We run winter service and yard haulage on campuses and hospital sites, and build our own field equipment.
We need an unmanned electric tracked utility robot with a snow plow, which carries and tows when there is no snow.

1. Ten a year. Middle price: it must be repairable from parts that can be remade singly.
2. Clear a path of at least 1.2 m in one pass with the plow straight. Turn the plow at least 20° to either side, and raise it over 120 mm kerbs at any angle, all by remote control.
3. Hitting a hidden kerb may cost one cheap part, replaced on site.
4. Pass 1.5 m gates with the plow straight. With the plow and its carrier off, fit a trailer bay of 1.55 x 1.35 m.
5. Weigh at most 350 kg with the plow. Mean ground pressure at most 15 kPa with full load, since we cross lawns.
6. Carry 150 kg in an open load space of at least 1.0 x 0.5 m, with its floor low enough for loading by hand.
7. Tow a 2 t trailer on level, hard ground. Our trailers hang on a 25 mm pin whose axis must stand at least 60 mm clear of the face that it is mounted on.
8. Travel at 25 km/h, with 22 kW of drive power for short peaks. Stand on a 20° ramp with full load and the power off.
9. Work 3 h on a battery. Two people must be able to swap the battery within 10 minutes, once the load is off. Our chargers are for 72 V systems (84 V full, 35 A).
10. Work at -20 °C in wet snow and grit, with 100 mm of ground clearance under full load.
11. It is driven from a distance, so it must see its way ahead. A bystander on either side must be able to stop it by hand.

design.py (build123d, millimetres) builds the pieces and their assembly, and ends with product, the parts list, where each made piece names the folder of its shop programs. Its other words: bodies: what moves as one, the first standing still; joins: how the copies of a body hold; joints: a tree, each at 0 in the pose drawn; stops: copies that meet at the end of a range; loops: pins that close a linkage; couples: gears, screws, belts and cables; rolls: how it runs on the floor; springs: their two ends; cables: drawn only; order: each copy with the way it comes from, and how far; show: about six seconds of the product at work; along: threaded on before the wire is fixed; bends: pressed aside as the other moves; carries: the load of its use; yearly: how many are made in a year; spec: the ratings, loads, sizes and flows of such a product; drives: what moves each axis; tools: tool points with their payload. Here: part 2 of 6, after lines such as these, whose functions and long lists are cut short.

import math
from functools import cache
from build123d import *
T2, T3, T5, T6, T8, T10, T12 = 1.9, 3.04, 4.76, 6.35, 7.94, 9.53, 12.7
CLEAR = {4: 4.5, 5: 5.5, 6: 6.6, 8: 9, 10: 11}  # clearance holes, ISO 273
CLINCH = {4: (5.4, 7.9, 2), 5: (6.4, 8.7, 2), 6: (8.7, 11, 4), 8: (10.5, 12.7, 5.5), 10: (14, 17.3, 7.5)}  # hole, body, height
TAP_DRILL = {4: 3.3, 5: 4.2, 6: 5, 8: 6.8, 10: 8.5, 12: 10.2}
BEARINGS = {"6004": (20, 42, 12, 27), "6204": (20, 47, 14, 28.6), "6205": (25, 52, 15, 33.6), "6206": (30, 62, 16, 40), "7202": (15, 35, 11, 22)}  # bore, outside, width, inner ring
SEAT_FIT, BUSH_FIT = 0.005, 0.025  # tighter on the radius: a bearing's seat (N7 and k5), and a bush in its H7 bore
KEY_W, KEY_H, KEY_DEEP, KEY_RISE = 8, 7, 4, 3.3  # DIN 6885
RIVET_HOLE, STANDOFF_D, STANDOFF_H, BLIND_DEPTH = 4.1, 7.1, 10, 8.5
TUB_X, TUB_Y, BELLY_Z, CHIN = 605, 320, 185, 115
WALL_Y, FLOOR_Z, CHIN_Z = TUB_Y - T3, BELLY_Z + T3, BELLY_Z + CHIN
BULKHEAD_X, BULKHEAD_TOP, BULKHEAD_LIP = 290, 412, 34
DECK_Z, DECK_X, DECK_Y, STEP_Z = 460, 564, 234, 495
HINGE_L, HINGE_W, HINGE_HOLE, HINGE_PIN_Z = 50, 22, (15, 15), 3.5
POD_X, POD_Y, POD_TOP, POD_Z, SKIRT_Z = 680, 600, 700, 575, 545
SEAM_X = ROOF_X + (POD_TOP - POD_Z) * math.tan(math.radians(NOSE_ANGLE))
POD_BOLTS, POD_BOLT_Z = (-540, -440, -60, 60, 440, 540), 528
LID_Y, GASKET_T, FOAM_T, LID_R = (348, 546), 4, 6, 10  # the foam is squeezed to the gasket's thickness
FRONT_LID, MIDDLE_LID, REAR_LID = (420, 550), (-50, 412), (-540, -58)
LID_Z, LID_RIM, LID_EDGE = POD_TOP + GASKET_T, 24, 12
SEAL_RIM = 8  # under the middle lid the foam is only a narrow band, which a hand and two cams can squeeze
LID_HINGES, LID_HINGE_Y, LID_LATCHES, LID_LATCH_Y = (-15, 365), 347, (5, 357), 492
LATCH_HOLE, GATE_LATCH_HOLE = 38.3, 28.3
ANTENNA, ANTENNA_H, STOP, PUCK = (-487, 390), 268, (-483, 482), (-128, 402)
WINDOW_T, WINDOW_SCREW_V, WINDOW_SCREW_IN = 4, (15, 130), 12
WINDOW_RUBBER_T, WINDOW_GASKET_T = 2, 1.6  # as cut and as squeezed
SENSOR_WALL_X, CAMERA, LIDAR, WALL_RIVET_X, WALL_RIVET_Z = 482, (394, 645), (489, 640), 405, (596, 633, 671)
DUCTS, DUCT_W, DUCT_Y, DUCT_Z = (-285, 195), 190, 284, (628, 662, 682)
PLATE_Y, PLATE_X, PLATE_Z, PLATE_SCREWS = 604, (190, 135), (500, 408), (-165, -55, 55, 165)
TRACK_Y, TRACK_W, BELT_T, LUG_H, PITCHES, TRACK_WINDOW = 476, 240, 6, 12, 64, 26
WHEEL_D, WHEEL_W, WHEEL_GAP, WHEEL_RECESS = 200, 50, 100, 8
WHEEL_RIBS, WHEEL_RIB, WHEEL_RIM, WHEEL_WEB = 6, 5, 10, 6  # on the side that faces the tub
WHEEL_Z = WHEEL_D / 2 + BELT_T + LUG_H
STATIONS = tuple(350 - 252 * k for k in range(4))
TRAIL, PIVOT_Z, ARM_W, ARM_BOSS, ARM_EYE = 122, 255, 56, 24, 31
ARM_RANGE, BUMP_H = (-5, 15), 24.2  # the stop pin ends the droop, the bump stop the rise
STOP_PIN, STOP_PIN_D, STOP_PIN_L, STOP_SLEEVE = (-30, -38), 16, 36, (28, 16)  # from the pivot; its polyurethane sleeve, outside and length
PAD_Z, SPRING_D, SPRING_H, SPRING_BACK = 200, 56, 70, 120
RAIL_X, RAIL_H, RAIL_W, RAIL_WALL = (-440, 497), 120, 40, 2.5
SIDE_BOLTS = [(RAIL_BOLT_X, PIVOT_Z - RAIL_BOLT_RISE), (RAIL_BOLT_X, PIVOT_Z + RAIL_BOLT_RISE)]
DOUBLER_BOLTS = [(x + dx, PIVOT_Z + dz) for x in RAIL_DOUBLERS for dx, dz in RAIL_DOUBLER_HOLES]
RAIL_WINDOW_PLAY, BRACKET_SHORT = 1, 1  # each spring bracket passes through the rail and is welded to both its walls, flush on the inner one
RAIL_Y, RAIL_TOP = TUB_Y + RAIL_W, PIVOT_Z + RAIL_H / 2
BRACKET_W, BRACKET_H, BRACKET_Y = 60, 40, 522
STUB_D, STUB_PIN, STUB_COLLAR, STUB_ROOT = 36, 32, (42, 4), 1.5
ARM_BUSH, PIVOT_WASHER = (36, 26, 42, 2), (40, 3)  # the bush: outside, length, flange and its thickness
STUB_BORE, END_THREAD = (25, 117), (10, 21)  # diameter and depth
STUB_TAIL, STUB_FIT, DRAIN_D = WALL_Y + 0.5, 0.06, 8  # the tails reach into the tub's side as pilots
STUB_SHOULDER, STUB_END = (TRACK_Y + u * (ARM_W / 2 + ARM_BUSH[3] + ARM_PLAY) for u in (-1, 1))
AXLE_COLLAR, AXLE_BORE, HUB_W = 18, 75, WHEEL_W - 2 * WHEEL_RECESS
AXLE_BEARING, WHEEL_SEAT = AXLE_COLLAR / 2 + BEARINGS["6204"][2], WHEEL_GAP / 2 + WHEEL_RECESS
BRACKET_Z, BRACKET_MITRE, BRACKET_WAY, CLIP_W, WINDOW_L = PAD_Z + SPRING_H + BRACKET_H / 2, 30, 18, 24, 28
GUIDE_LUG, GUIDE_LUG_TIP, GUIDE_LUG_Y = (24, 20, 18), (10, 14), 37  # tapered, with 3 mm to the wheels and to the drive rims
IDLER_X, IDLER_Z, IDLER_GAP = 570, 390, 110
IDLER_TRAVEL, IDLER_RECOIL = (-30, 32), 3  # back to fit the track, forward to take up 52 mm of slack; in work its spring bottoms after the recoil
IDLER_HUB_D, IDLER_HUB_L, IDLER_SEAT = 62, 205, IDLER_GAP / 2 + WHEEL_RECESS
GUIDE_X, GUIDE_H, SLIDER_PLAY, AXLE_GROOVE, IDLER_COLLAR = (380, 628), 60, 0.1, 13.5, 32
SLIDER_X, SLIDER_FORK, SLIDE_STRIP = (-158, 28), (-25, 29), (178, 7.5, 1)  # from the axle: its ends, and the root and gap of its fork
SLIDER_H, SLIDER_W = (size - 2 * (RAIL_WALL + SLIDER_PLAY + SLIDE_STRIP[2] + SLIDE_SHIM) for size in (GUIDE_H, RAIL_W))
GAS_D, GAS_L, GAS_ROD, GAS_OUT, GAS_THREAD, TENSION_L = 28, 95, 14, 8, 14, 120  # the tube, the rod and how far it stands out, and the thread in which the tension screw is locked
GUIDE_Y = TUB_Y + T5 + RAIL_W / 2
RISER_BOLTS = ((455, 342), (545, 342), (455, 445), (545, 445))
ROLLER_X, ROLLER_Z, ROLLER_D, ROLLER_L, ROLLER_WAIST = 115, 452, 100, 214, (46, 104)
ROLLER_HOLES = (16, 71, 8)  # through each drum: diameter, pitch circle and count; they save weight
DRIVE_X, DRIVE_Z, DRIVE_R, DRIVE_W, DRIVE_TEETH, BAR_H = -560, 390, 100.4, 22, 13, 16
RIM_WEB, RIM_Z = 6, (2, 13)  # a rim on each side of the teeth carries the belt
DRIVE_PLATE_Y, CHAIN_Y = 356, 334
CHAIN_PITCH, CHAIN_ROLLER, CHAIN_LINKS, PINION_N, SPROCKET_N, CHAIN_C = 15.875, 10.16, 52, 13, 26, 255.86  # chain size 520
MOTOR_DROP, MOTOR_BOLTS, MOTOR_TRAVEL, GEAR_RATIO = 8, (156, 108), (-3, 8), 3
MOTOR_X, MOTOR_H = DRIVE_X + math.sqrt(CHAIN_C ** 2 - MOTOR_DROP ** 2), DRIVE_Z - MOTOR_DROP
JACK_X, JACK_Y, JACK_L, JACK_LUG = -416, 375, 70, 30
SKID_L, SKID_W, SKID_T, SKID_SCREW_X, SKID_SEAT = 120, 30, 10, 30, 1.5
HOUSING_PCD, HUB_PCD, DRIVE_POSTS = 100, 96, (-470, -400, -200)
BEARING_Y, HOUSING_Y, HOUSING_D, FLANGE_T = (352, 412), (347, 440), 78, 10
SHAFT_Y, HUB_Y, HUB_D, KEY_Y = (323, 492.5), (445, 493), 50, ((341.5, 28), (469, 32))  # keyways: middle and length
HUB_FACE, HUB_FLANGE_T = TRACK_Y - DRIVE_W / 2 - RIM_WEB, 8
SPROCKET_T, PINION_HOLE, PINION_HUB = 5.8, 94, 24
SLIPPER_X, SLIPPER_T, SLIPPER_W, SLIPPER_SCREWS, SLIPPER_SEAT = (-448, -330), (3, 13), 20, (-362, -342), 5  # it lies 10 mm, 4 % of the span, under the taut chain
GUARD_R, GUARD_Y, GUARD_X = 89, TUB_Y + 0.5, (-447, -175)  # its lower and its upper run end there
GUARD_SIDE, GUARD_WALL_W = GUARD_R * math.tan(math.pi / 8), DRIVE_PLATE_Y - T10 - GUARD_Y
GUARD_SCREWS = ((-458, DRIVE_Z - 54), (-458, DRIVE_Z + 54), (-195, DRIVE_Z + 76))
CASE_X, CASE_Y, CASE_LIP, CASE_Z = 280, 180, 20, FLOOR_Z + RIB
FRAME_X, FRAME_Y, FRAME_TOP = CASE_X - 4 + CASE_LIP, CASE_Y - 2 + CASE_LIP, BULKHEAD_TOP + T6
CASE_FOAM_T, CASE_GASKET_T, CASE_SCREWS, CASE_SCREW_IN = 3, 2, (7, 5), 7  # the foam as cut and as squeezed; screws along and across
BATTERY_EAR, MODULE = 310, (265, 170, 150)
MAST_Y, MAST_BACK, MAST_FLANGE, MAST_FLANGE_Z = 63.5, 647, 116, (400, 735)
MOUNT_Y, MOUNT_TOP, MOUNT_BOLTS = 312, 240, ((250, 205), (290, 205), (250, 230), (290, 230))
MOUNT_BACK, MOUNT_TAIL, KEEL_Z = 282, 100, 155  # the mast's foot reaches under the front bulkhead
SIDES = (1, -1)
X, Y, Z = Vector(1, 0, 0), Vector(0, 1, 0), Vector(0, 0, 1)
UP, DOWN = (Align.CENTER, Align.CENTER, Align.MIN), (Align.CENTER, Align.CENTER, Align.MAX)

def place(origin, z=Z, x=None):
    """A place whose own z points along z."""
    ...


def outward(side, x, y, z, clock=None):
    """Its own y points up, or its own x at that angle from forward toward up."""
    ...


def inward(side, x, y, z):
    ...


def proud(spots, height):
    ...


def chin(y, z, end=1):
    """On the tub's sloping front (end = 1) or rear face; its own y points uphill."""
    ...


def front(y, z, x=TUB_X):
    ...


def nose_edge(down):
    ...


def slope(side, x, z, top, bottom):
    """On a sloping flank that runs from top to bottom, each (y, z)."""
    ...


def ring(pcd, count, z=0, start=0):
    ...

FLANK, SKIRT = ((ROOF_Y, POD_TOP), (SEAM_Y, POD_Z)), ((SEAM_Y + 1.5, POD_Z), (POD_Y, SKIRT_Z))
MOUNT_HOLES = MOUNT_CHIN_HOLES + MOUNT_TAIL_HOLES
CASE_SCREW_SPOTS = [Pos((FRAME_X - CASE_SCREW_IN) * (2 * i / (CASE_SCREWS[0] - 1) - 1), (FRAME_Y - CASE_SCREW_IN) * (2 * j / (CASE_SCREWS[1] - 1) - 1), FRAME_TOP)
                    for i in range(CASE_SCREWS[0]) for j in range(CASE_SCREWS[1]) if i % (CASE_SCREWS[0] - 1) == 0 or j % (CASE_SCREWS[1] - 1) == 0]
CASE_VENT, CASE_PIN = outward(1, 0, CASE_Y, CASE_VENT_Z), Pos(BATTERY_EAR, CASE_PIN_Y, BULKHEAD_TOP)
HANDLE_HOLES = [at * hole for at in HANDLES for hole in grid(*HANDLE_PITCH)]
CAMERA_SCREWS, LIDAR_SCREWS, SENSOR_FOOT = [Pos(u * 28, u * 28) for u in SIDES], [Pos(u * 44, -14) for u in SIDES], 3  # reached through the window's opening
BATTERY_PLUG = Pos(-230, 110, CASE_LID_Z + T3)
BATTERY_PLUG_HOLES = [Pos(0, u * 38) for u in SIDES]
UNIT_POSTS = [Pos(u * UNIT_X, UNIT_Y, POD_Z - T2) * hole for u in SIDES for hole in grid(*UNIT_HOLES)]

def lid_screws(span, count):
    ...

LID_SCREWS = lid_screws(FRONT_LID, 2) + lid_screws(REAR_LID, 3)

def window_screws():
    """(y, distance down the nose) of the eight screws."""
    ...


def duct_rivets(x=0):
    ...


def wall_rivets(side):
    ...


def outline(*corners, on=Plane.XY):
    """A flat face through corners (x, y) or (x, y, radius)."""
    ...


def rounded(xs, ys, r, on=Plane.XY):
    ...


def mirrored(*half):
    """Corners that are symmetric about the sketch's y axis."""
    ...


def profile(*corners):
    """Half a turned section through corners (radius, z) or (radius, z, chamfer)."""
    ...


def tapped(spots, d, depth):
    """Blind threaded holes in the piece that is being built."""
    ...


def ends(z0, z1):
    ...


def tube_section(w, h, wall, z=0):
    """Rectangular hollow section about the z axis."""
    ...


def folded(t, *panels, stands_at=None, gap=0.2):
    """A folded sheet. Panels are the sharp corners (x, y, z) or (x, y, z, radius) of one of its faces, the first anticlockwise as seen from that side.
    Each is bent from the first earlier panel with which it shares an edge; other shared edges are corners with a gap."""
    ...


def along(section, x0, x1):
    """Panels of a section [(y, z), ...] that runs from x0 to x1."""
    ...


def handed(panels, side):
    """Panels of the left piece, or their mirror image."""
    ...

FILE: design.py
@cache
def make_pod_floor():
    x, y = SEAM_X + 1.5, SKIRT[0][0]
    top = [(-x, TUB_Y, POD_Z), (x, TUB_Y, POD_Z), (x, y, POD_Z), (-x, y, POD_Z)]
    hem = [(-POD_X, TUB_Y, SKIRT_Z), (POD_X, TUB_Y, SKIRT_Z), (POD_X, POD_Y, SKIRT_Z), (-POD_X, POD_Y, SKIRT_Z)]
    skirts = [[top[k], top[k - 1], hem[k - 1], hem[k]] for k in (0, 2, 3)]
    flange = [(u, TUB_Y, *rest) for u, *rest in mirrored((x, POD_Z), (POD_X, SKIRT_Z), (POD_X, 521, 4), (TUB_X, 508))]
    with BuildPart() as floor:
        add(folded(T2, top, *skirts, flange))
        with Locations(*[outward(1, x, TUB_Y, POD_BOLT_Z) for x in POD_BOLTS]):
            Hole(CLINCH[8][0] / 2, 3)
        with Locations(*plate_screws(1)):
            Hole(CLINCH[6][0] / 2, 3)
        with Locations(*UNIT_POSTS):
            Hole(STANDOFF_D / 2, 3)
    return floor.part


def plate_screws(side):
    return [slope(side, x, SKIRT_Z + 13, *SKIRT) for x in PLATE_SCREWS]


def sensor_wall(side):
    x, back = SENSOR_WALL_X + T2, WALL_RIVET_X - 10
    low, high = (tuple((slope(1, 0, z, *FLANK) * Pos(0, 0, -T2)).position)[1:] for z in (POD_Z + 5, POD_TOP - 6))
    face = [(x, TUB_Y + 3, POD_Z), (x, low[0] - 12, POD_Z), (x, low[0] - 12, low[1]), (x, *low), (x, *high), (x, TUB_Y + 3, high[1], 5)]
    flange = [(x, *low), (x, *high), (back, *high, 4), (back, *low, 4)]
    with BuildPart() as wall:
        add(folded(T2, *handed([face, flange], side)))
        for (y, z), screws in ((CAMERA, CAMERA_SCREWS), (LIDAR, LIDAR_SCREWS)):
            with Locations(front(side * y, z, x)):
                Hole(7, 3)
                with Locations(*screws):
                    Hole(CLINCH[4][0] / 2, 3)
        with Locations(*proud(wall_rivets(side), -T2)):
            Hole(RIVET_HOLE / 2, 3)
    return wall.part


@cache
def make_left_sensor_wall():
    return sensor_wall(1)


@cache
def make_right_sensor_wall():
    return sensor_wall(-1)


def window_outline(side, grow, on=Plane.XY):
    """The line through the window's screws, grown outward."""
    top, bottom = WINDOW_SCREW_V[0] - grow, WINDOW_SCREW_V[1] + grow
    inner, outer = TUB_Y + WINDOW_SCREW_IN - grow, lambda v: nose_edge(v) - WINDOW_SCREW_IN - 2 + grow
    return outline(*[(side * y, -v, 8) for y, v in ((inner, top), (outer(top), top), (outer(bottom), bottom), (inner, bottom))], on=on)


@cache
def make_window():
    with BuildPart() as window:
        with BuildSketch():
            add(window_outline(1, 9))
            with Locations(*[(y, -v) for y, v in window_screws()]):
                Circle(2.5, mode=Mode.SUBTRACT)
        extrude(amount=WINDOW_T)
    return window.part


@cache
def make_window_gasket():
    with BuildPart() as gasket:
        with BuildSketch():
            add(window_outline(1, 9))
            add(window_outline(1, -9), mode=Mode.SUBTRACT)
            with Locations(*[(y, -v) for y, v in window_screws()]):
                Circle(2.5, mode=Mode.SUBTRACT)
        extrude(amount=WINDOW_RUBBER_T)
    return gasket.part


@cache
def make_lid_gasket():
    with BuildPart() as gasket:
        with BuildSketch():
            add(rounded((REAR_LID[0] + 2, FRONT_LID[1] - 2), (LID_Y[0] + 2, LID_Y[1] - 2), LID_R))
            for (x0, x1), rim in ((FRONT_LID, LID_RIM), (MIDDLE_LID, SEAL_RIM), (REAR_LID, LID_RIM)):
                add(rounded((x0 + rim, x1 - rim), (LID_Y[0] + rim, LID_Y[1] - rim), LID_R), mode=Mode.SUBTRACT)
            with Locations(*LID_SCREWS):
                Circle(4, mode=Mode.SUBTRACT)
        extrude(amount=FOAM_T)
    return gasket.part


def lid_plate(span, *holes):
    """holes: (diameter, places)."""
    with BuildPart() as plate:
        with BuildSketch():
            add(rounded(span, LID_Y, LID_R))
            for d, spots in holes:
                with Locations(*spots):
                    Circle(d / 2, mode=Mode.SUBTRACT)
        extrude(amount=T3)
    return plate.part


@cache
def make_front_lid():
    return lid_plate(FRONT_LID, (CLEAR[5], lid_screws(FRONT_LID, 2)))


@cache
def make_middle_lid():
    rivets = [(x + u * HINGE_HOLE[0], LID_HINGE_Y + HINGE_HOLE[1]) for x in LID_HINGES for u in SIDES]
    return lid_plate(MIDDLE_LID, (RIVET_HOLE, rivets), (LATCH_HOLE, [(x, LID_LATCH_Y) for x in LID_LATCHES]))


@cache
def make_right_rear_lid():
    return lid_plate(REAR_LID, (CLEAR[5], lid_screws(REAR_LID, 3)), (16.3, [ANTENNA]), (22.3, [STOP]))  # IEC 60947 hole for a 22 mm button


@cache
def make_left_rear_lid():
    return lid_plate(REAR_LID, (CLEAR[5], lid_screws(REAR_LID, 3)), (16.3, [ANTENNA]), (22.3, [STOP]), (12.3, [PUCK]))


@cache
def make_duct():
    w, y, (knee, head, top), low = DUCT_W / 2, TUB_Y - T2, DUCT_Z, STEP_Z + 1
    face = [(-w, DUCT_Y, low), (w, DUCT_Y, low), (w, DUCT_Y, knee), (-w, DUCT_Y, knee)]
    roof = along([(DUCT_Y, knee), (y, head), (y, top)], -w, w)
    walls, tabs = [], []
    for u in (w, -w):  # the walls step back where the ledge stands proud of the pod
        walls.append([(u, DUCT_Y, low), (u, DUCT_Y, knee), (u, y, head), (u, y, POD_Z + 3), (u, y - 9, POD_Z + 3), (u, y - 9, low)])
        tabs.append([(u, y, head), (u, y, POD_Z + 3), (u * (1 + 18 / w), y, POD_Z + 3, 4), (u * (1 + 18 / w), y, head, 4)])
    with BuildPart() as duct:
        add(folded(T2, face, *roof, *walls, *tabs))
        with Locations(*[inward(1, x, y, z) for x, z in duct_rivets()]):
            Hole(RIVET_HOLE / 2, 3)
    return duct.part


@cache
def make_side_plate():
    lie = lambda z: (slope(1, 0, z, *SKIRT) * Pos(0, 0, T3)).position
    top, low = lie(POD_Z - 4), lie(SKIRT_Z)
    bend = top.Z + (low.Z - top.Z) * (PLATE_Y - top.Y) / (low.Y - top.Y)
    face = [(x, PLATE_Y, *rest) for x, *rest in mirrored((PLATE_X[0], bend), (PLATE_X[0], PLATE_Z[0], 10), (PLATE_X[1], PLATE_Z[1], 10))]
    with BuildPart() as plate:
        add(folded(T3, face, *along([(PLATE_Y, bend), (top.Y, top.Z)], -PLATE_X[0], PLATE_X[0])))
        with Locations(*plate_screws(1)):
            Hole(CLEAR[6] / 2, 4)
        with Locations(*[outward(1, u * ROLLER_X, PLATE_Y, ROLLER_Z) for u in SIDES]):
            Hole(CLEAR[10] / 2, 4)
    return plate.part


# ---------------------------------------------------------------- battery
@cache
def make_battery_case():
    with BuildPart() as case:
        add(folded(T2, *along([(CASE_Y, BULKHEAD_TOP), (CASE_Y, CASE_Z), (-CASE_Y, CASE_Z), (-CASE_Y, BULKHEAD_TOP)], -CASE_X, CASE_X)))
        with Locations(CASE_VENT):
            Hole(12.3 / 2, 3)
    return case.part


@cache
def make_battery_end():
    with BuildPart() as end:
        extrude(outline(*mirrored((CASE_Y - T2, CASE_Z + T2, 3), (CASE_Y - T2, BULKHEAD_TOP))), T2)
    return end.part


def case_rim(inset):
    return rounded((inset - FRAME_X, FRAME_X - inset), (inset - FRAME_Y, FRAME_Y - inset), 6)


def in_plan(spots):
    return [tuple(at.position)[:2] for at in spots]


@cache
def make_battery_frame():
    """Welded tight on the case; its tapped holes lie outside the case's walls."""
    with BuildPart() as frame:
        with BuildSketch():
            add(outline(*mirrored((FRAME_X, -FRAME_Y, 6), (FRAME_X, -60, 6), (BATTERY_EAR + 14, -32, 6), (BATTERY_EAR + 14, 32, 6), (FRAME_X, 60, 6), (FRAME_X, FRAME_Y, 6))))
            add(case_rim(CASE_LIP), mode=Mode.SUBTRACT)
            with Locations(*in_plan(CASE_SCREW_SPOTS)):
                Circle(2.5, mode=Mode.SUBTRACT)  # M5
            with Locations(*[(u * BATTERY_EAR, 0) for u in SIDES]):
                Circle(CLEAR[8] / 2, mode=Mode.SUBTRACT)
            with Locations(*in_plan([CASE_PIN])):
                Circle(CLEAR[6] / 2, mode=Mode.SUBTRACT)  # for the pin that lets it seat one way round only
        extrude(amount=T6)
    return frame.part


@cache
def make_battery_gasket():
    with BuildPart() as gasket:
        with BuildSketch():
            add(case_rim(0))
            add(case_rim(CASE_LIP), mode=Mode.SUBTRACT)
            with Locations(*in_plan(CASE_SCREW_SPOTS)):
                Circle(4, mode=Mode.SUBTRACT)
        extrude(amount=CASE_FOAM_T)
    return gasket.part


@cache
def make_battery_lid():
    with BuildPart() as plate:
        with BuildSketch():
            add(case_rim(0))
            with Locations(*in_plan(CASE_SCREW_SPOTS + [BATTERY_PLUG * hole for hole in BATTERY_PLUG_HOLES])):
                Circle(CLEAR[5] / 2, mode=Mode.SUBTRACT)
            with Locations(*in_plan(HANDLE_HOLES)):
                Circle(RIVET_HOLE / 2, mode=Mode.SUBTRACT)
            with Locations(*in_plan([BATTERY_PLUG])):
                SlotOverall(56, 22, rotation=90, mode=Mode.SUBTRACT)
        extrude(amount=T3)
    return plate.part


# ---------------------------------------------------------------- track frames
def rail(side):  # its own x points outward, and its own y up on the left and down on the right
    bolts = [(side * (z - PIVOT_Z), x) for x, z in SIDE_BOLTS + DOUBLER_BOLTS]
    with BuildPart() as tube:
        extrude(tube_section(RAIL_W, RAIL_H, RAIL_WALL, RAIL_X[0]), RAIL_X[1] - RAIL_X[0])
        with Locations(*[front(*bolt, -RAIL_W / 2) for bolt in bolts]):
            Hole(CLEAR[10] / 2, 4)
        with Locations(*[front(*bolt, RAIL_W / 2) for bolt in bolts]):
            Hole(10, 4)  # way for the screws and their key
        with Locations(*[front(0, x + TRAIL, 0) for x in STATIONS]):
            Hole(STUB_PIN / 2, RAIL_W)
        with BuildSketch(Plane.YZ), Locations(*[(side * (BRACKET_Z - PIVOT_Z - RAIL_WINDOW_PLAY / 2), x + TRAIL - SPRING_BACK) for x in STATIONS]):
            RectangleRounded(BRACKET_H + RAIL_WINDOW_PLAY, BRACKET_W + RAIL_WINDOW_PLAY, 2 * RAIL_WALL)
        extrude(amount=RAIL_W, both=True, mode=Mode.SUBTRACT)
        with Locations(*[place((10.5, 0, x), Y) for x in (RAIL_X[0] + 15, GUIDE_X[0] - T12 / 2)]):
            Hole(DRAIN_D / 2, RAIL_H)  # drains, through which cavity wax is sprayed in; the plate and the foot shut the upper ones
        with Locations(*[place((CHAIN_Y - TUB_Y - RAIL_W / 2, side * RAIL_H / 2, x), Y * side) for x in SLIPPER_SCREWS]):
            Hole(2.5, RAIL_WALL)  # M5
    return tube.part


@cache
def make_left_rail():
    return rail(1)


@cache
def make_right_rail():
    return rail(-1)


@cache
def make_rail_cap():
    with BuildPart() as cap:
        with BuildSketch():
            RectangleRounded(RAIL_W - 2, RAIL_H - 2, 5)
        extrude(amount=T3)
    return cap.part


@cache
def make_stub():  # welded to both walls of the rail, its tail standing out of the inner one; its pin is left bare and runs in grease
    tail, body, collar, pin = STUB_PIN / 2 - 0.1, STUB_D / 2, STUB_COLLAR[0] / 2, STUB_PIN / 2 - STUB_FIT
    floor, back = STUB_TAIL + STUB_BORE[1], STUB_SHOULDER - STUB_COLLAR[1]
    with BuildPart() as stub:
        revolve(profile((0, floor), (STUB_BORE[0] / 2, floor), (STUB_BORE[0] / 2, STUB_TAIL), (tail, STUB_TAIL, 1), (tail, RAIL_Y), (body, RAIL_Y), (body, back),
                        (collar, back), (collar, STUB_SHOULDER), (pin, STUB_SHOULDER), (pin, STUB_END, 1), (0, STUB_END)), Axis.Z)
        fillet(stub.edges().filter_by_position(Axis.Z, STUB_SHOULDER - 0.1, STUB_SHOULDER + 0.1).filter_by(GeomType.CIRCLE).sort_by(SortBy.RADIUS)[0], STUB_ROOT)
        tapped(ends(0, STUB_END)[1:], *END_THREAD)
    return stub.part


@cache
def make_stop_plate():  # welded behind the stub's collar; its finger catches the arm's stop pin at the end of the droop
    reach, rim = math.hypot(*STOP_PIN), STUB_D / 2 + 6
    with BuildPart() as plate:
        with BuildSketch():
            add(outline((-rim, -rim, rim - 1), (rim, -rim, rim - 1), (rim, 6, 4), (reach + 18, 6, 2), (reach + 18, 21, 8), (-rim, 29, rim - 1)))
            Circle(STUB_D / 2 + 0.1, mode=Mode.SUBTRACT)
            with Locations((reach, 0)):
                Circle(STOP_SLEEVE[0] / 2, mode=Mode.SUBTRACT)
        extrude(amount=T8)
    return plate.part


BRACKET_END = Location((0, 0, BRACKET_Y), (-BRACKET_MITRE, 0, 0))


@cache
def make_spring_bracket():
    with BuildPart() as bracket:
        extrude(tube_section(BRACKET_W, BRACKET_H, RAIL_WALL, TUB_Y + BRACKET_SHORT), BRACKET_Y + BRACKET_H - TUB_Y)
        split(bisect_by=Plane(BRACKET_END), keep=Keep.BOTTOM)
        with Locations(place((0, -BRACKET_H / 2, TRACK_Y), -Y)):
            Hole(CLEAR[10] / 2, 4)
        with Locations(place((0, BRACKET_H / 2, TRACK_Y), Y)):
            Hole(BRACKET_WAY / 2, 4)  # way for the spring's screw and for cavity wax
        with Locations(place((0, -BRACKET_H / 2, RAIL_Y + 12), -Y)):
            Hole(DRAIN_D / 2, 4)  # drain
    return bracket.part


@cache
def make_bracket_cap():
    with BuildPart() as cap:
        with BuildSketch():
            RectangleRounded(BRACKET_W - 2, BRACKET_H + 4, 5)
        extrude(amount=T3)
    return cap.part


@cache
def make_riser():
    with BuildPart() as plate:
        with BuildSketch():
            add(outline((435, RAIL_TOP), (555, RAIL_TOP, 10), (600, 355, 10), (600, 425, 10), (558, 462, 10), (435, 462, 10)))
            with Locations(*RISER_BOLTS):
                Circle(CLEAR[10] / 2, mode=Mode.SUBTRACT)
            add(rounded((475, 575), (IDLER_Z - 20, IDLER_Z + 20), 10), mode=Mode.SUBTRACT)  # behind the guide
        extrude(amount=T5)
    return plate.part


@cache
def make_guide():
    with BuildPart() as guide:
        extrude(tube_section(RAIL_W, GUIDE_H, RAIL_WALL, GUIDE_X[0]), GUIDE_X[1] - GUIDE_X[0])
        with BuildSketch(Plane(front(0, IDLER_X + sum(IDLER_TRAVEL) / 2, RAIL_W / 2))):
            SlotOverall(IDLER_TRAVEL[1] - IDLER_TRAVEL[0] + IDLER_COLLAR, IDLER_COLLAR + 1, rotation=90)
        extrude(amount=-RAIL_WALL, mode=Mode.SUBTRACT)
        with Locations(place((0, 0, GUIDE_X[0] + 12), Y)):
            Hole(DRAIN_D / 2, GUIDE_H)  # drain
    return guide.part


@cache
def make_guide_foot():
    with BuildPart() as foot:
        with BuildSketch():
            add(outline(*mirrored((RAIL_W / 2, RAIL_TOP - IDLER_Z), (RAIL_W / 2, GUIDE_H / 2, 4))))
            Circle(6, mode=Mode.SUBTRACT)  # M12 for the tension screw
        extrude(amount=-T12)
    return foot.part


def slider_fork():
    """The gap between the slider's legs."""
    return rounded((SLIDER_X[0] - 8, SLIDER_FORK[0]), (-SLIDER_FORK[1] / 2, SLIDER_FORK[1] / 2), 4.4)


@cache
def make_slider():  # its long fork holds the idler square, and the spring lies in it
    nose_x = SLIDER_X[1]
    with BuildPart() as slider:
        extrude(rounded(SLIDER_X, (-SLIDER_H / 2, SLIDER_H / 2), 4), SLIDER_W / 2, both=True)
        chamfer(slider.faces().filter_by(Axis.Z).edges(), 1.5)
        extrude(slider_fork(), SLIDER_W, both=True, mode=Mode.SUBTRACT)
        Hole(15)
        chamfer(slider.edges().filter_by(GeomType.CIRCLE).filter_by(lambda e: abs(e.radius - 15) < 0.01), 0.5)
        with Locations(front(0, 0, nose_x)):
            Hole(4, nose_x - SLIDER_FORK[0])  # M8 for the screw that locks the axle and, beyond it, for the spring's rod
    return slider.part


@cache
def slide_strip(t):
    with BuildPart() as strip:
        Box(*SLIDE_STRIP[:2], t, align=UP)
    return strip.part


@cache
def make_idler_spring():  # the gas spring's tube
    r, bore = GAS_D / 2, GAS_ROD / 2 + 0.05
    with BuildPart() as tube:
        revolve(profile((0, GAS_THREAD + 3), (6, GAS_THREAD + 3), (6, 0), (r, 0, 1), (r, GAS_L, 1), (bore, GAS_L), (bore, 20), (0, 20)), Axis.Z)
    return tube.part


@cache
def make_spring_rod():
    inner, shoulder = 20 + IDLER_RECOIL, GAS_L + GAS_OUT
    with BuildPart() as rod:
        revolve(profile((0, inner), (GAS_ROD / 2, inner), (GAS_ROD / 2, shoulder), (4, shoulder), (4, shoulder + 9, 0.6), (0, shoulder + 9)), Axis.Z)
    return rod.part


@cache
def make_drive_plate():
    top, rear, nose_x = DRIVE_Z + 70, DRIVE_X - 66, GUARD_X[1]
    with BuildPart() as plate:
        with BuildSketch():
            add(outline((RAIL_X[0], RAIL_TOP), (nose_x, RAIL_TOP), (nose_x, top + 14, 8), (nose_x - 40, top + 14, 8), (nose_x - 54, top, 8),
                        (rear, top, 60), (rear, DRIVE_Z - 66, 60), (RAIL_X[0] - 25, DRIVE_Z - 66, 10)))
            with Locations((DRIVE_X, DRIVE_Z)):
                Circle(HOUSING_D / 2 - 1, mode=Mode.SUBTRACT)
                with PolarLocations(HOUSING_PCD / 2, 6):
                    Circle(4, mode=Mode.SUBTRACT)
            with Locations(*GUARD_SCREWS):
                Circle(2.5, mode=Mode.SUBTRACT)
            with Locations((MOTOR_X, MOTOR_H)):
                Circle(PINION_HOLE / 2, mode=Mode.SUBTRACT)
                with GridLocations(*MOTOR_BOLTS, 2, 2):
                    Circle(4, mode=Mode.SUBTRACT)
        extrude(amount=T10)
    return plate.part


@cache
def make_guard_wall():  # closes the chain's room at the front
    with BuildPart() as wall:
        with BuildSketch():
            Rectangle(GUARD_WALL_W, DRIVE_Z + GUARD_R - 5 - RAIL_TOP, align=(Align.CENTER, Align.MIN))
        extrude(amount=-T3)
    return wall.part


@cache
def make_jack_lug():  # its screw pushes the gearmotor forward, which sets the chain
    with BuildPart() as lug:
        with BuildSketch():
            add(outline(*mirrored((JACK_LUG / 2, DRIVE_PLATE_Y - JACK_Y), (JACK_LUG / 2 - 4, 11, 6))))
            Circle(4, mode=Mode.SUBTRACT)  # M8
        extrude(amount=-T10)
    return lug.part


@cache
def make_drive_post():
    length = DRIVE_PLATE_Y - T10 - TUB_Y
    with BuildPart() as post:
        revolve(profile((5, 0), (11, 0, 0.5), (11, length), (5, length)), Axis.Z)
    return post.part


# ---------------------------------------------------------------- suspension, idlers and rollers
@cache
def make_trailing_arm():
    eye, pad = (-TRAIL, WHEEL_Z - PIVOT_Z), PAD_Z - PIVOT_Z
    back, low, seat = eye[0] - ARM_EYE, eye[1] - ARM_EYE, BEARINGS["6204"][1] / 2 - SEAT_FIT
    with BuildPart() as arm:
        with BuildSketch():
            add(outline((back, low, 28), (-107, low, 28), (ARM_BOSS, -8, 20), (ARM_BOSS, ARM_BOSS, 14), (-10, ARM_BOSS, 10), (-78, pad, 12), (back, pad, 4)))
            add(outline((back + 10, pad - 10, 11), (-40, pad - 10, 11), (-79, -106, 11), (back + 10, -106, 11)), mode=Mode.SUBTRACT)
            Circle(ARM_BUSH[0] / 2, mode=Mode.SUBTRACT)
            with Locations(STOP_PIN):
                Circle(STOP_PIN_D / 2 - SEAT_FIT, mode=Mode.SUBTRACT)  # the stop pin is pressed in on the side that faces the tub
        extrude(amount=ARM_W / 2, both=True)
        with Locations(eye):
            Hole(seat - 3, ARM_W)
            with Locations((0, 0, -AXLE_BEARING)):
                Cylinder(seat, ARM_W, align=UP, mode=Mode.SUBTRACT)
            with Locations((0, 0, AXLE_BEARING)):
                Cylinder(49.5 / 2, 1.85, align=UP, mode=Mode.SUBTRACT)  # groove to DIN 472
        top = arm.edges().group_by(Axis.Z)[-1].filter_by(GeomType.CIRCLE).filter_by(lambda e: e.is_closed)
        chamfer(top + arm.edges().group_by(Axis.Z)[0].filter_by(lambda e: e.is_closed), 0.5)
        with Locations(place((0, ARM_BOSS, 0), Y)):
            Hole(3, ARM_BOSS)  # M6: the pivot is greased through it
        with Locations(place((-SPRING_BACK, pad, 0), Y)):
            Hole(5, 12)  # H7 for the bump stop
    return arm.part


@cache
def make_arm_bush():
    outside, length, flange, t = ARM_BUSH
    with BuildPart() as body:
        add(bush(STUB_PIN, outside, length, flange, t))
        chamfer(body.edges().group_by(Axis.Z)[-1].sort_by(SortBy.RADIUS)[0], STUB_ROOT)
    return body.part


@cache
def make_stop_pin():  # ISO 2338
    with BuildPart() as pin:
        revolve(profile((0, 0), (STOP_PIN_D / 2, 0, 1.6), (STOP_PIN_D / 2, STOP_PIN_L, 1.6), (0, STOP_PIN_L)), Axis.Z)
    return pin.part


@cache
def make_bump_stop():  # seats the spring's foot, and meets the spring's screw at the end of the travel
    with BuildPart() as stop:
        revolve(profile((0, -9), (5.015, -9, 0.5), (5.015, 0), (9.75, 0), (9.75, 5), (7, 8), (7, BUMP_H, 0.5), (0, BUMP_H)), Axis.Z)  # the shank is s6
    return stop.part


def wheel(bore, hub):
    """Its outer face is closed and dished; the pockets open toward the tub."""
    rim, half = WHEEL_D / 2, WHEEL_W / 2
    with BuildPart() as disc:
        revolve(profile((bore / 2, -HUB_W / 2, 1), (rim - 24, -HUB_W / 2), (rim - 10, -half), (rim, -half, 3), (rim, half, 3), (rim - 10, half), (rim - 24, HUB_W / 2), (bore / 2, HUB_W / 2, 1)), Axis.Z)
        with BuildSketch(Plane.XY.offset(HUB_W / 2 - WHEEL_WEB)) as pockets:
            Circle(rim - WHEEL_RIM)
            Circle(hub / 2, mode=Mode.SUBTRACT)
            with PolarLocations(rim / 2, WHEEL_RIBS):
                Rectangle(rim, WHEEL_RIB, mode=Mode.SUBTRACT)
            fillet(pockets.vertices(), 7)
        extrude(amount=-WHEEL_W, mode=Mode.SUBTRACT)
    return disc.part


@cache
def make_road_wheel():
    return wheel(20, 46)


@cache
def make_idler_wheel():
    return wheel(IDLER_HUB_D, 80)


@cache
def make_wheel_axle():
    end = WHEEL_SEAT + HUB_W - 0.3
    half = [(12.5, AXLE_COLLAR / 2), (10 + SEAT_FIT, AXLE_COLLAR / 2), (10 + SEAT_FIT, AXLE_BEARING), (9.97, AXLE_BEARING + 1), (9.97, end, 1), (0, end)]
    with BuildPart() as axle:
        revolve(profile(*[(c[0], -c[1], *c[2:]) for c in reversed(half)], *half), Axis.Z)
        tapped(ends(-end, end), *END_THREAD)
        with Locations(*ends(-end, end)):
            Hole(TAP_DRILL[END_THREAD[0]] / 2, AXLE_BORE)  # drilled on, which saves weight
    return axle.part


def sleeve(outside, bore, length):
    with BuildPart() as tube:
        revolve(profile((bore / 2, 0, 0.4), (outside / 2, 0, 0.4), (outside / 2, length, 0.4), (bore / 2, length, 0.4)), Axis.Z)
    return tube.part


@cache
def make_wheel_spacer():
    return sleeve(28, 20.5, WHEEL_SEAT - AXLE_BEARING)

@cache
def make_idler_axle():
    face, seat, wide = GUIDE_Y + SLIDER_W / 2, TRACK_Y - IDLER_HUB_L / 2, BEARINGS["6205"][2]
    r, tail, end = 15 + BUSH_FIT, 2 * GUIDE_Y - face + 1, seat + IDLER_HUB_L - 0.3
    with BuildPart() as axle:
        groove = [(r, GUIDE_Y - 4.5), (AXLE_GROOVE, GUIDE_Y - 4.5), (AXLE_GROOVE, GUIDE_Y + 4.5), (r, GUIDE_Y + 4.5)]  # for the lock screw
        revolve(profile((0, tail), (r, tail, 1), *groove, (r, face), (IDLER_COLLAR / 2, face), (IDLER_COLLAR / 2, seat), (12.5, seat), (12.5, seat + wide + 2), (12.3, seat + wide + 4),
                        (12.3, end - wide - 4), (12.5, end - wide - 2), (12.5, end, 1), (0, end)), Axis.Z)
        tapped(ends(0, end)[1:], *END_THREAD)
    return axle.part


@cache
def make_idler_hub():
    r, end, groove, (_, seat, wide, _) = IDLER_HUB_D / 2 + 0.04, IDLER_HUB_L / 2, IDLER_SEAT + HUB_W, BEARINGS["6205"]
    half = [(28, IDLER_SEAT - 14), (34, IDLER_SEAT - 5), (34, IDLER_SEAT), (r, IDLER_SEAT), (r, groove), (29.5, groove), (29.5, groove + 2.15), (r, groove + 2.15),  # groove to DIN 471
            (r, end, 1), (seat / 2 - SEAT_FIT, end, 0.5), (seat / 2 - SEAT_FIT, end - wide), (23, end - wide)]
    with BuildPart() as hub:
        revolve(profile(*half, *[(c[0], -c[1], *c[2:]) for c in reversed(half)]), Axis.Z)
    return hub.part


@cache
def make_idler_spacer():
    return sleeve(32, 26, IDLER_HUB_L - 2 * BEARINGS["6205"][2])


@cache
def make_roller():
    r, end, (_, seat, wide, _) = ROLLER_D / 2, ROLLER_L / 2, BEARINGS["6004"]
    half = [(ROLLER_WAIST[0] / 2, ROLLER_WAIST[1] / 2), (r, ROLLER_WAIST[1] / 2, 2), (r, end, 3), (seat / 2 - 8 * SEAT_FIT, end, 0.5), (seat / 2 - 8 * SEAT_FIT, end - wide),
            (18, end - wide), (18, end - wide - 2), (12.5, end - wide - 2)]
    with BuildPart() as roller:
        revolve(profile(*half, *[(c[0], -c[1], *c[2:]) for c in reversed(half)]), Axis.Z)
        with Locations(*ring(*ROLLER_HOLES[1:], end)):
            Hole(ROLLER_HOLES[0] / 2, ROLLER_L)
    return roller.part


@cache
def make_roller_axle():
    (near, far), end = (TRACK_Y + u * (ROLLER_L / 2 - BEARINGS["6004"][2]) for u in (-1, 1)), PLATE_Y - T3
    with BuildPart() as axle:
        revolve(profile((0, TUB_Y), (10, TUB_Y, 1), (10, near), (11.5, near), (11.5, near + 8), (9, near + 16), (9, far - 16), (11.5, far - 8), (11.5, far), (10, far), (10, end, 1), (0, end)), Axis.Z)
        tapped(ends(TUB_Y, end), *END_THREAD)
    return axle.part


@cache
def make_inner_roller_spacer():
    return sleeve(26, 20.5, TRACK_Y - ROLLER_L / 2 - TUB_Y)


@cache
def make_outer_roller_spacer():
    return sleeve(26, 20.5, PLATE_Y - T3 - TRACK_Y - ROLLER_L / 2)


# ---------------------------------------------------------------- track drive
@cache
def make_drive_housing():
    (back, end), r, flange, (_, seat, wide, _) = HOUSING_Y, HOUSING_D / 2, DRIVE_PLATE_Y + FLANGE_T, BEARINGS["6206"]
    bore = seat / 2 - SEAT_FIT
    with BuildPart() as housing:
        revolve(profile((bore, back, 0.5), (r - 1.2, back, 1), (r - 1.2, DRIVE_PLATE_Y), (HOUSING_PCD / 2 + 10, DRIVE_PLATE_Y, 0.5), (HOUSING_PCD / 2 + 10, flange, 1), (r, flange), (r, end, 1),
                        (bore, end, 1), (bore, BEARING_Y[1]), (27.5, BEARING_Y[1]), (27.5, BEARING_Y[0] + wide), (bore, BEARING_Y[0] + wide)), Axis.Z)
        with Locations(*ring(HOUSING_PCD, 6, flange)):
            Hole(CLEAR[8] / 2, FLANGE_T)
    return housing.part


@cache
def make_drive_shaft():
    (back, end), groove, collar = SHAFT_Y, CHAIN_Y - SPROCKET_T / 2, BEARING_Y[1] + BEARINGS["6206"][2]
    with BuildPart() as shaft:
        revolve(profile((0, back), (14.98, back, 1), (14.98, groove - 1.6), (14.3, groove - 1.6), (14.3, groove), (14.98, groove), (14.98, BEARING_Y[0] - 1), (15 + SEAT_FIT, BEARING_Y[0]), (15 + SEAT_FIT, collar),
                        (20, collar), (20, HUB_Y[0], 1), (14.98, HUB_Y[0]), (14.98, end, 1), (0, end)), Axis.Z)  # groove to DIN 471
        tapped(ends(0, end)[1:], *END_THREAD)
        for y, length in KEY_Y:
            with BuildSketch(Plane(front(0, y, 15 - KEY_DEEP))):
                SlotOverall(length, KEY_W, rotation=90)
            extrude(amount=KEY_H, mode=Mode.SUBTRACT)
    return shaft.part


@cache
def make_drive_hub():
    (back, end), r, face = HUB_Y, HUB_D / 2, HUB_FACE
    with BuildPart() as hub:
        revolve(profile((15, back, 0.5), (r, back, 1), (r, face - HUB_FLANGE_T), (HUB_PCD / 2 + 9, face - HUB_FLANGE_T, 1), (HUB_PCD / 2 + 9, face, 1), (r - 0.05, face), (r - 0.05, end, 1), (15, end, 0.5)), Axis.Z)
        with Locations(*ring(HUB_PCD, 6, face)):
            Hole(4, HUB_FLANGE_T)
        with Locations((0, 0, back)):
            Box(15 + KEY_RISE, KEY_W, end - back, align=(Align.MIN, Align.CENTER, Align.MIN), mode=Mode.SUBTRACT)
    return hub.part


@cache
def make_drive_wheel():
    with BuildPart() as disc:
        with BuildSketch() as flat:
            Circle(DRIVE_R - BAR_H)
            with PolarLocations(DRIVE_R, DRIVE_TEETH):
                add(outline((-BAR_H - 3, -10), (BELT_T - 0.4, -7.5), (BELT_T - 0.4, 7.5), (-BAR_H - 3, 10)))
            fillet(flat.vertices(), 4.2)
            Circle(HUB_D / 2, mode=Mode.SUBTRACT)
            with PolarLocations(HUB_PCD / 2, 6):
                Circle(CLEAR[8] / 2, mode=Mode.SUBTRACT)
        extrude(amount=DRIVE_W / 2, both=True)
    return disc.part


@cache
def make_drive_rim():
    (low, high), bars = RIM_Z, DRIVE_R - BAR_H - 3
    with BuildPart() as rim:
        revolve(profile((HUB_D / 2, 0, 0.5), (bars - low, 0), (bars, low), (DRIVE_R, low, 1), (DRIVE_R, high, 2), (DRIVE_R - 14, high), (DRIVE_R - 28, RIM_WEB), (HUB_D / 2, RIM_WEB)), Axis.Z)
        with Locations(*ring(HUB_PCD, 6, RIM_WEB)):
            Hole(CLEAR[8] / 2, RIM_WEB)
    return rim.part


def loop_arcs(circles):
    """A band round circles (x, y, r), clockwise: each with the angles at which the band comes on and leaves."""
    leaves = [math.atan2(b[1] - a[1], b[0] - a[0]) + math.acos((a[2] - b[2]) / math.dist(a[:2], b[:2])) for a, b in zip(circles, circles[1:] + circles[:1])]
    return [(*c, off + (on - off) % math.tau, off) for c, on, off in zip(circles, leaves[-1:] + leaves[:-1], leaves)]


def on_arc(arc, angle, grow=0):
    return Vector(arc[0] + (arc[2] + grow) * math.cos(angle), arc[1] + (arc[2] + grow) * math.sin(angle))


def loop_wire(arcs, grow):
    edges = []
    for arc, after in zip(arcs, arcs[1:] + arcs[:1]):
        edges += [Edge.make_three_point_arc(*(on_arc(arc, a, grow) for a in (arc[3], (arc[3] + arc[4]) / 2, arc[4]))), Edge.make_line(on_arc(arc, arc[4], grow), on_arc(after, after[3], grow))]
    return Wire(edges)


def loop_spots(arcs, count, start):
    """Places at even steps along the band from an angle on its first arc; their own y points outward."""
    runs = [(arc, arc[2] * (arc[3] - arc[4]), (on_arc(after, after[3]) - on_arc(arc, arc[4])).length) for arc, after in zip(arcs, arcs[1:] + arcs[:1])]
    whole, spots = sum(a + b for _, a, b in runs), []
    for k in range(count):
        s = (k * whole / count + arcs[0][2] * ((arcs[0][3] - start) % math.tau)) % whole
        for arc, curved, straight in runs:
            if s <= curved + straight:
                angle = arc[3] - min(s, curved) / arc[2]
                spots.append(Location(on_arc(arc, angle), (0, 0, math.degrees(angle) - 90)) * Pos(max(s - curved, 0), 0))
                break
            s -= curved + straight
    return spots


TRACK_ARCS = loop_arcs([(x, z, r + BELT_T / 2) for x, z, r in ((DRIVE_X, DRIVE_Z, DRIVE_R), (-ROLLER_X, ROLLER_Z, ROLLER_D / 2), (ROLLER_X, ROLLER_Z, ROLLER_D / 2),
                        (IDLER_X, IDLER_Z, WHEEL_D / 2), (STATIONS[0], WHEEL_Z, WHEEL_D / 2), (STATIONS[-1], WHEEL_Z, WHEEL_D / 2))])
DRIVE_CLOCK = 180  # a tooth of the drive wheel and a gap of its sprocket point backward
TRACK_BARS, TRACK_WINDOWS = (loop_spots(TRACK_ARCS, PITCHES, math.radians(DRIVE_CLOCK - half * 180 / DRIVE_TEETH)) for half in (1, 0))
CHAIN_ARCS = loop_arcs([(x, z, CHAIN_PITCH * n / math.tau) for x, z, n in ((0, 0, SPROCKET_N), (MOTOR_X - DRIVE_X, -MOTOR_DROP, PINION_N))])
CHAIN_PINS = [spot.position for spot in loop_spots(CHAIN_ARCS, CHAIN_LINKS, math.radians(DRIVE_CLOCK))]
PINION_CLOCK = (max(CHAIN_PINS, key=lambda p: p.X) - Vector(CHAIN_ARCS[1][:2])).get_signed_angle(X)


@cache
def make_track():
    zigzag = [(6.5 * (-1) ** k, TRACK_WINDOW / 2 + 5 + k * 20.4) for k in range(6)]
    (long, wide, high), (tip_l, tip_w) = GUIDE_LUG, GUIDE_LUG_TIP
    with BuildPart(mode=Mode.PRIVATE) as lugs:
        extrude(outline(*mirrored((10, 0), (7, -BELT_T / 2 - BAR_H))), CLIP_W / 2, both=True)  # the bar that the drive wheel pulls
        for u in SIDES:
            extrude(outline(*[(x - 4, u * z) for x, z in zigzag], *[(x + 4, u * z) for x, z in zigzag[::-1]], on=Plane.XZ), BELT_T / 2 + LUG_H, dir=Y)
            with Locations(Location((0, 0, u * GUIDE_LUG_Y), (0, 0, 180))):
                Wedge(long, BELT_T / 2 + high, wide, (long - tip_l) / 2, (wide - tip_w) / 2, (long + tip_l) / 2, (wide + tip_w) / 2, align=(Align.CENTER, Align.MIN, Align.CENTER))
            extrude(outline(*mirrored((11, 0), (11, BELT_T / 2 + 2.5)), on=Plane.XY.offset(u * TRACK_WINDOW / 2)), (TRACK_W - TRACK_WINDOW) / 2, dir=Z * u)  # the rib over a cross rod
    with BuildPart() as track:
        extrude(Face(loop_wire(TRACK_ARCS, BELT_T / 2), [loop_wire(TRACK_ARCS, -BELT_T / 2)]), TRACK_W / 2, both=True)
        with Locations(*TRACK_WINDOWS):
            Box(WINDOW_L, 3 * BELT_T, TRACK_WINDOW, mode=Mode.SUBTRACT)
        with Locations(*TRACK_BARS):
            add(lugs.part)
        split(bisect_by=Plane.XZ, keep=Keep.BOTTOM)  # the lugs flatten on the ground
    return track.part


@cache
def make_track_clips():
    with BuildPart() as clip:
        extrude(outline(*mirrored((10, BELT_T / 2), (10, BELT_T / 2 + 9, 6))), CLIP_W / 2, both=True)
    return Part(Compound([clip.part.solid().moved(spot) for spot in TRACK_BARS]).wrapped)


@cache
def make_chain():
    inside, outside, high = 6.35, 16.6, 14.7
    with BuildPart() as chain:
        for u in SIDES:
            plates = Face(loop_wire(CHAIN_ARCS, high / 2), [loop_wire(CHAIN_ARCS, -high / 2)])
            extrude(Pos(0, 0, u * inside / 2) * plates, (outside - inside) / 2, dir=Z * u)
        with Locations(*CHAIN_PINS):
            Cylinder(CHAIN_ROLLER / 2 - 0.2, inside)
            Cylinder(2.54, 19)
    return chain.part


def sprocket(teeth, bore, *hub):
    """For chain 520; a gap and the keyway point along x."""
    pitch, half = CHAIN_PITCH / 2 / math.sin(math.pi / teeth), SPROCKET_T / 2
    with BuildPart() as disc:
        revolve(profile((bore / 2, -half), (pitch - 4, -half), (pitch + 3.5, 1.2 - half), (pitch + 3.5, half - 1.2), (pitch - 4, half), (hub[0][0], half), *hub, (bore / 2, hub[-1][1])), Axis.Z)
        with BuildSketch():
            with PolarLocations(pitch, teeth):
                add(outline((-14.5, 0, 5.2), (6, -8.3), (6, 8.3)))
        extrude(amount=half, both=True, mode=Mode.SUBTRACT)
        Box(bore / 2 + KEY_RISE, KEY_W, 80, align=(Align.MIN, Align.CENTER, Align.CENTER), mode=Mode.SUBTRACT)
    return disc.part


@cache
def make_sprocket():
    end = BEARING_Y[0] - CHAIN_Y
    return sprocket(SPROCKET_N, 30, (24, end - 2), (19.5, end - 2), (19.5, end))


@cache
def make_pinion():
    with BuildPart() as pinion:
        add(sprocket(PINION_N, 25, (PINION_HUB, 25.5)))
        with Locations(place((0, PINION_HUB, 15), Y)):
            Hole(3, 20)
    return pinion.part


@cache
def make_chain_slipper():  # keeps a slack chain off the rail
    (rear, nose_x), (thin, thick) = SLIPPER_X, SLIPPER_T
    with BuildPart() as slipper:
        extrude(outline((rear, 0), (nose_x, 0), (nose_x, thick, 5), (RAIL_X[0], thin), (rear, thin, 2)), SLIPPER_W / 2, both=True)
        with Locations(*[place((x, thick, 0), Y) for x in SLIPPER_SCREWS]):
            CounterBoreHole(CLEAR[5] / 2, 5.5, thick - SLIPPER_SEAT, thick)
    return slipper.part


def chain_guard(side):
    y, top, bottom, rear = DRIVE_PLATE_Y + T2, DRIVE_Z + GUARD_R, DRIVE_Z - GUARD_R, DRIVE_X - GUARD_R
    rim = [(GUARD_X[0], bottom), (DRIVE_X - GUARD_SIDE, bottom), (rear, DRIVE_Z - GUARD_SIDE), (rear, DRIVE_Z + GUARD_SIDE), (DRIVE_X - GUARD_SIDE, top), (GUARD_X[1], top)]
    face = [*[(x, y, z) for x, z in rim], (GUARD_X[1], y, top - 22, 4), (GUARD_X[0], y, top - 22, 6)]
    flanges = [[(a[0], y, a[1]), (b[0], y, b[1]), (b[0], GUARD_Y, b[1]), (a[0], GUARD_Y, a[1])] for a, b in zip(rim, rim[1:])]
    with BuildPart() as guard:
        add(folded(T2, *handed([face, *flanges], side), gap=4))  # the open corners drain it
        with BuildSketch(Plane(place((DRIVE_X, side * y, DRIVE_Z), Y))):
            Circle(HOUSING_PCD / 2 + 11)
            Rectangle(GUARD_X[0] - DRIVE_X + 1, HOUSING_D + 4, align=(Align.MIN, Align.CENTER))  # it slides on over the housing
        extrude(amount=3, both=True, mode=Mode.SUBTRACT)
        with Locations(*[outward(side, x, y, z) for x, z in GUARD_SCREWS]):
            Hole(CLEAR[5] / 2, 3)
    return guard.part


@cache
def make_left_chain_guard():
    return chain_guard(1)


@cache
def make_right_chain_guard():
    return chain_guard(-1)


# The gearmotor is bought whole. Its z runs outward from the drive plate
GEAR_Z, MOTOR_Z, COVER_Z, GEAR_R, MOTOR_R, PINION_Z = 48, 152, 216, 64, 85, CHAIN_Y - DRIVE_PLATE_Y
TERMINAL_BOX = Vector(MOTOR_R + 20, 0, 125)
MOTOR_FEET = [place((u * SKID_SCREW_X, v * math.sqrt(MOTOR_R ** 2 - SKID_SCREW_X ** 2), TRACK_Y - DRIVE_PLATE_Y), Y * v) for u in SIDES for v in SIDES]  # M6 x 8 on two opposite sides


@cache
def make_gear_head():
    with BuildPart() as head:
        with BuildSketch():
            RectangleRounded(MOTOR_BOLTS[0] + 36, MOTOR_BOLTS[1] + 22, 10)
            with Locations((-sum(MOTOR_TRAVEL) / 2, 0)), GridLocations(*MOTOR_BOLTS, 2, 2):
                SlotCenterToCenter(MOTOR_TRAVEL[1] - MOTOR_TRAVEL[0], CLEAR[8], mode=Mode.SUBTRACT)  # the slots take up 1.9 % of the chain's wear
        extrude(amount=FLANGE_T)
        Cylinder(GEAR_R, GEAR_Z, align=UP)
        revolve(profile((0, 0), (32, 0), (32, 5), (12.55, 5), (12.55, 22), (54, 22), (54, GEAR_Z), (0, GEAR_Z)), Axis.Z, mode=Mode.SUBTRACT)
    return head.part


@cache
def make_gear_output():
    end = PINION_Z - SPROCKET_T / 2
    with BuildPart() as output:
        revolve(profile((0, end), (12.5, end, 1), (12.5, 22.2), (50, 22.2), (50, 29), (0, 29)), Axis.Z)
        with Locations(*ring(81, 3, 29)):
            Cylinder(13, GEAR_Z - 29.2, align=UP)
        with Locations((12.5, 0, end + 15)):
            Box(6, KEY_W - 0.04, 25)  # the key comes fitted
    return output.part


@cache
def make_motor_housing():
    with BuildPart() as housing:
        revolve(profile((10.05, GEAR_Z), (MOTOR_R, GEAR_Z, 3), (MOTOR_R, MOTOR_Z, 3), (10.05, MOTOR_Z), (10.05, MOTOR_Z - 8), (76, MOTOR_Z - 8), (76, GEAR_Z + 8), (10.05, GEAR_Z + 8)), Axis.Z)
        for z in range(GEAR_Z + 10, GEAR_Z + 50, 10):  # cooling grooves
            revolve(profile((80, z), (MOTOR_R, z), (MOTOR_R, z + 5), (80, z + 5)), Axis.Z, mode=Mode.SUBTRACT)
        with Locations(TERMINAL_BOX):
            Box(28, 56, 46, align=(Align.MAX, Align.CENTER, Align.CENTER))
        with Locations(*proud(MOTOR_FEET, -3)):
            Hole(3, 5)
    return housing.part


@cache
def make_motor_stator():
    with BuildPart() as stator:
        revolve(profile((50, GEAR_Z + 22), (54, GEAR_Z + 22), (54, GEAR_Z + 10, 3), (72, GEAR_Z + 10, 3), (72, GEAR_Z + 22), (76, GEAR_Z + 22),
                        (76, MOTOR_Z - 22), (72, MOTOR_Z - 22), (72, MOTOR_Z - 10, 3), (54, MOTOR_Z - 10, 3), (54, MOTOR_Z - 22), (50, MOTOR_Z - 22)), Axis.Z)
    return stator.part


@cache
def make_motor_rotor():
    with BuildPart() as rotor:
        revolve(profile((0, 30), (27, 30), (27, GEAR_Z - 0.2), (10, GEAR_Z - 0.2), (10, GEAR_Z + 8.2), (14, GEAR_Z + 8.2), (14, GEAR_Z + 22), (49, GEAR_Z + 22), (49, MOTOR_Z - 22), (14, MOTOR_Z - 22),
                        (14, MOTOR_Z - 8.2), (10, MOTOR_Z - 8.2), (10, MOTOR_Z + 4), (46, MOTOR_Z + 4), (46, MOTOR_Z + 11), (10, MOTOR_Z + 11), (10, MOTOR_Z + 48), (0, MOTOR_Z + 48)), Axis.Z)  # sun, magnets and brake disc
    return rotor.part


@cache
def make_motor_brake():
    with BuildPart() as brake:
        revolve(profile((20, MOTOR_Z), (63, MOTOR_Z), (63, MOTOR_Z + 44, 2), (16, MOTOR_Z + 44), (16, MOTOR_Z + 11.3), (50, MOTOR_Z + 11.3), (50, MOTOR_Z + 3.7), (20, MOTOR_Z + 3.7)), Axis.Z)
    return brake.part


@cache
def make_motor_encoder():
    with BuildPart() as encoder:
        revolve(profile((12, MOTOR_Z + 44), (24, MOTOR_Z + 44), (24, MOTOR_Z + 57, 1), (0, MOTOR_Z + 57), (0, MOTOR_Z + 49), (12, MOTOR_Z + 49)), Axis.Z)
    return encoder.part


@cache
def make_brake_cover():
    with BuildPart() as cover:
        revolve(profile((68, MOTOR_Z), (70, MOTOR_Z), (70, COVER_Z, 8), (0, COVER_Z), (0, COVER_Z - 2), (68, COVER_Z - 2, 7)), Axis.Z)
    return cover.part


@cache
def make_track_skid():  # stands on the motor 4 mm under the track's bars, so that a slack track's lugs pass 8 mm above the motor
    half, top = SKID_L / 2, MOTOR_R + SKID_T
    with BuildPart() as skid:
        with BuildSketch():
            add(outline(*mirrored((half - 12, top - 22, 3), (half, top - 16, 3), (half, top - 6, 3), (half - 20, top, 40))))
            Circle(MOTOR_R, mode=Mode.SUBTRACT)
        extrude(amount=SKID_W / 2, both=True)
        with Locations(*[place((u * SKID_SCREW_X, top, 0), Y) for u in SIDES]):
            CounterBoreHole(CLEAR[6] / 2, 7, SKID_T - SKID_SEAT, 25)
    return skid.part


# ---------------------------------------------------------------- mast
CHIN_LINE = TUB_X - CHIN_Z + T5 * math.sqrt(2)  # x less z on the mount's outer face
MOUNT_Z, WING_Z, WING_Y, WING_H = BELLY_Z - T5, 228, 232, (80, 8)
MAST_FOOT = [(600, 165), (700, 220), (746, 280)]


@cache
def make_mount():
    knee, top = (CHIN_LINE + MOUNT_Z, MOUNT_Z), (chin(0, MOUNT_TOP) * Pos(0, 0, T5)).position
    face = [(knee[0], -MOUNT_Y, MOUNT_Z), (knee[0], MOUNT_Y, MOUNT_Z), (top.X, MOUNT_Y, top.Z, 10), (top.X, -MOUNT_Y, top.Z, 10)]
    belly = [(x, y, MOUNT_Z, *r) for y, x, *r in mirrored((MOUNT_Y, knee[0]), (MOUNT_Y, knee[0] - 30, 10), (MOUNT_TAIL, knee[0] - 50, 30), (MOUNT_TAIL, MOUNT_BACK, 10))]
    with BuildPart() as mount:
        add(folded(T5, face, belly))
        with Locations(*MOUNT_HOLES):
            Hole(CLEAR[8] / 2, 6)
        with BuildSketch(Plane.XY.offset(MOUNT_Z)):
            add(rounded((MOUNT_BACK + 22, knee[0] - 40), (14 - MAST_Y, MAST_Y - 14), 15))  # between the cheeks
        extrude(amount=T6, mode=Mode.SUBTRACT)
    return mount.part


@cache
def make_wing():
    with BuildPart() as wing:
        extrude(outline((MAST_Y + T6, 0), (WING_Y, 0), (WING_Y, WING_H[1]), (MAST_Y + T6, WING_H[0])), T5 / 2, both=True)
    return wing.part
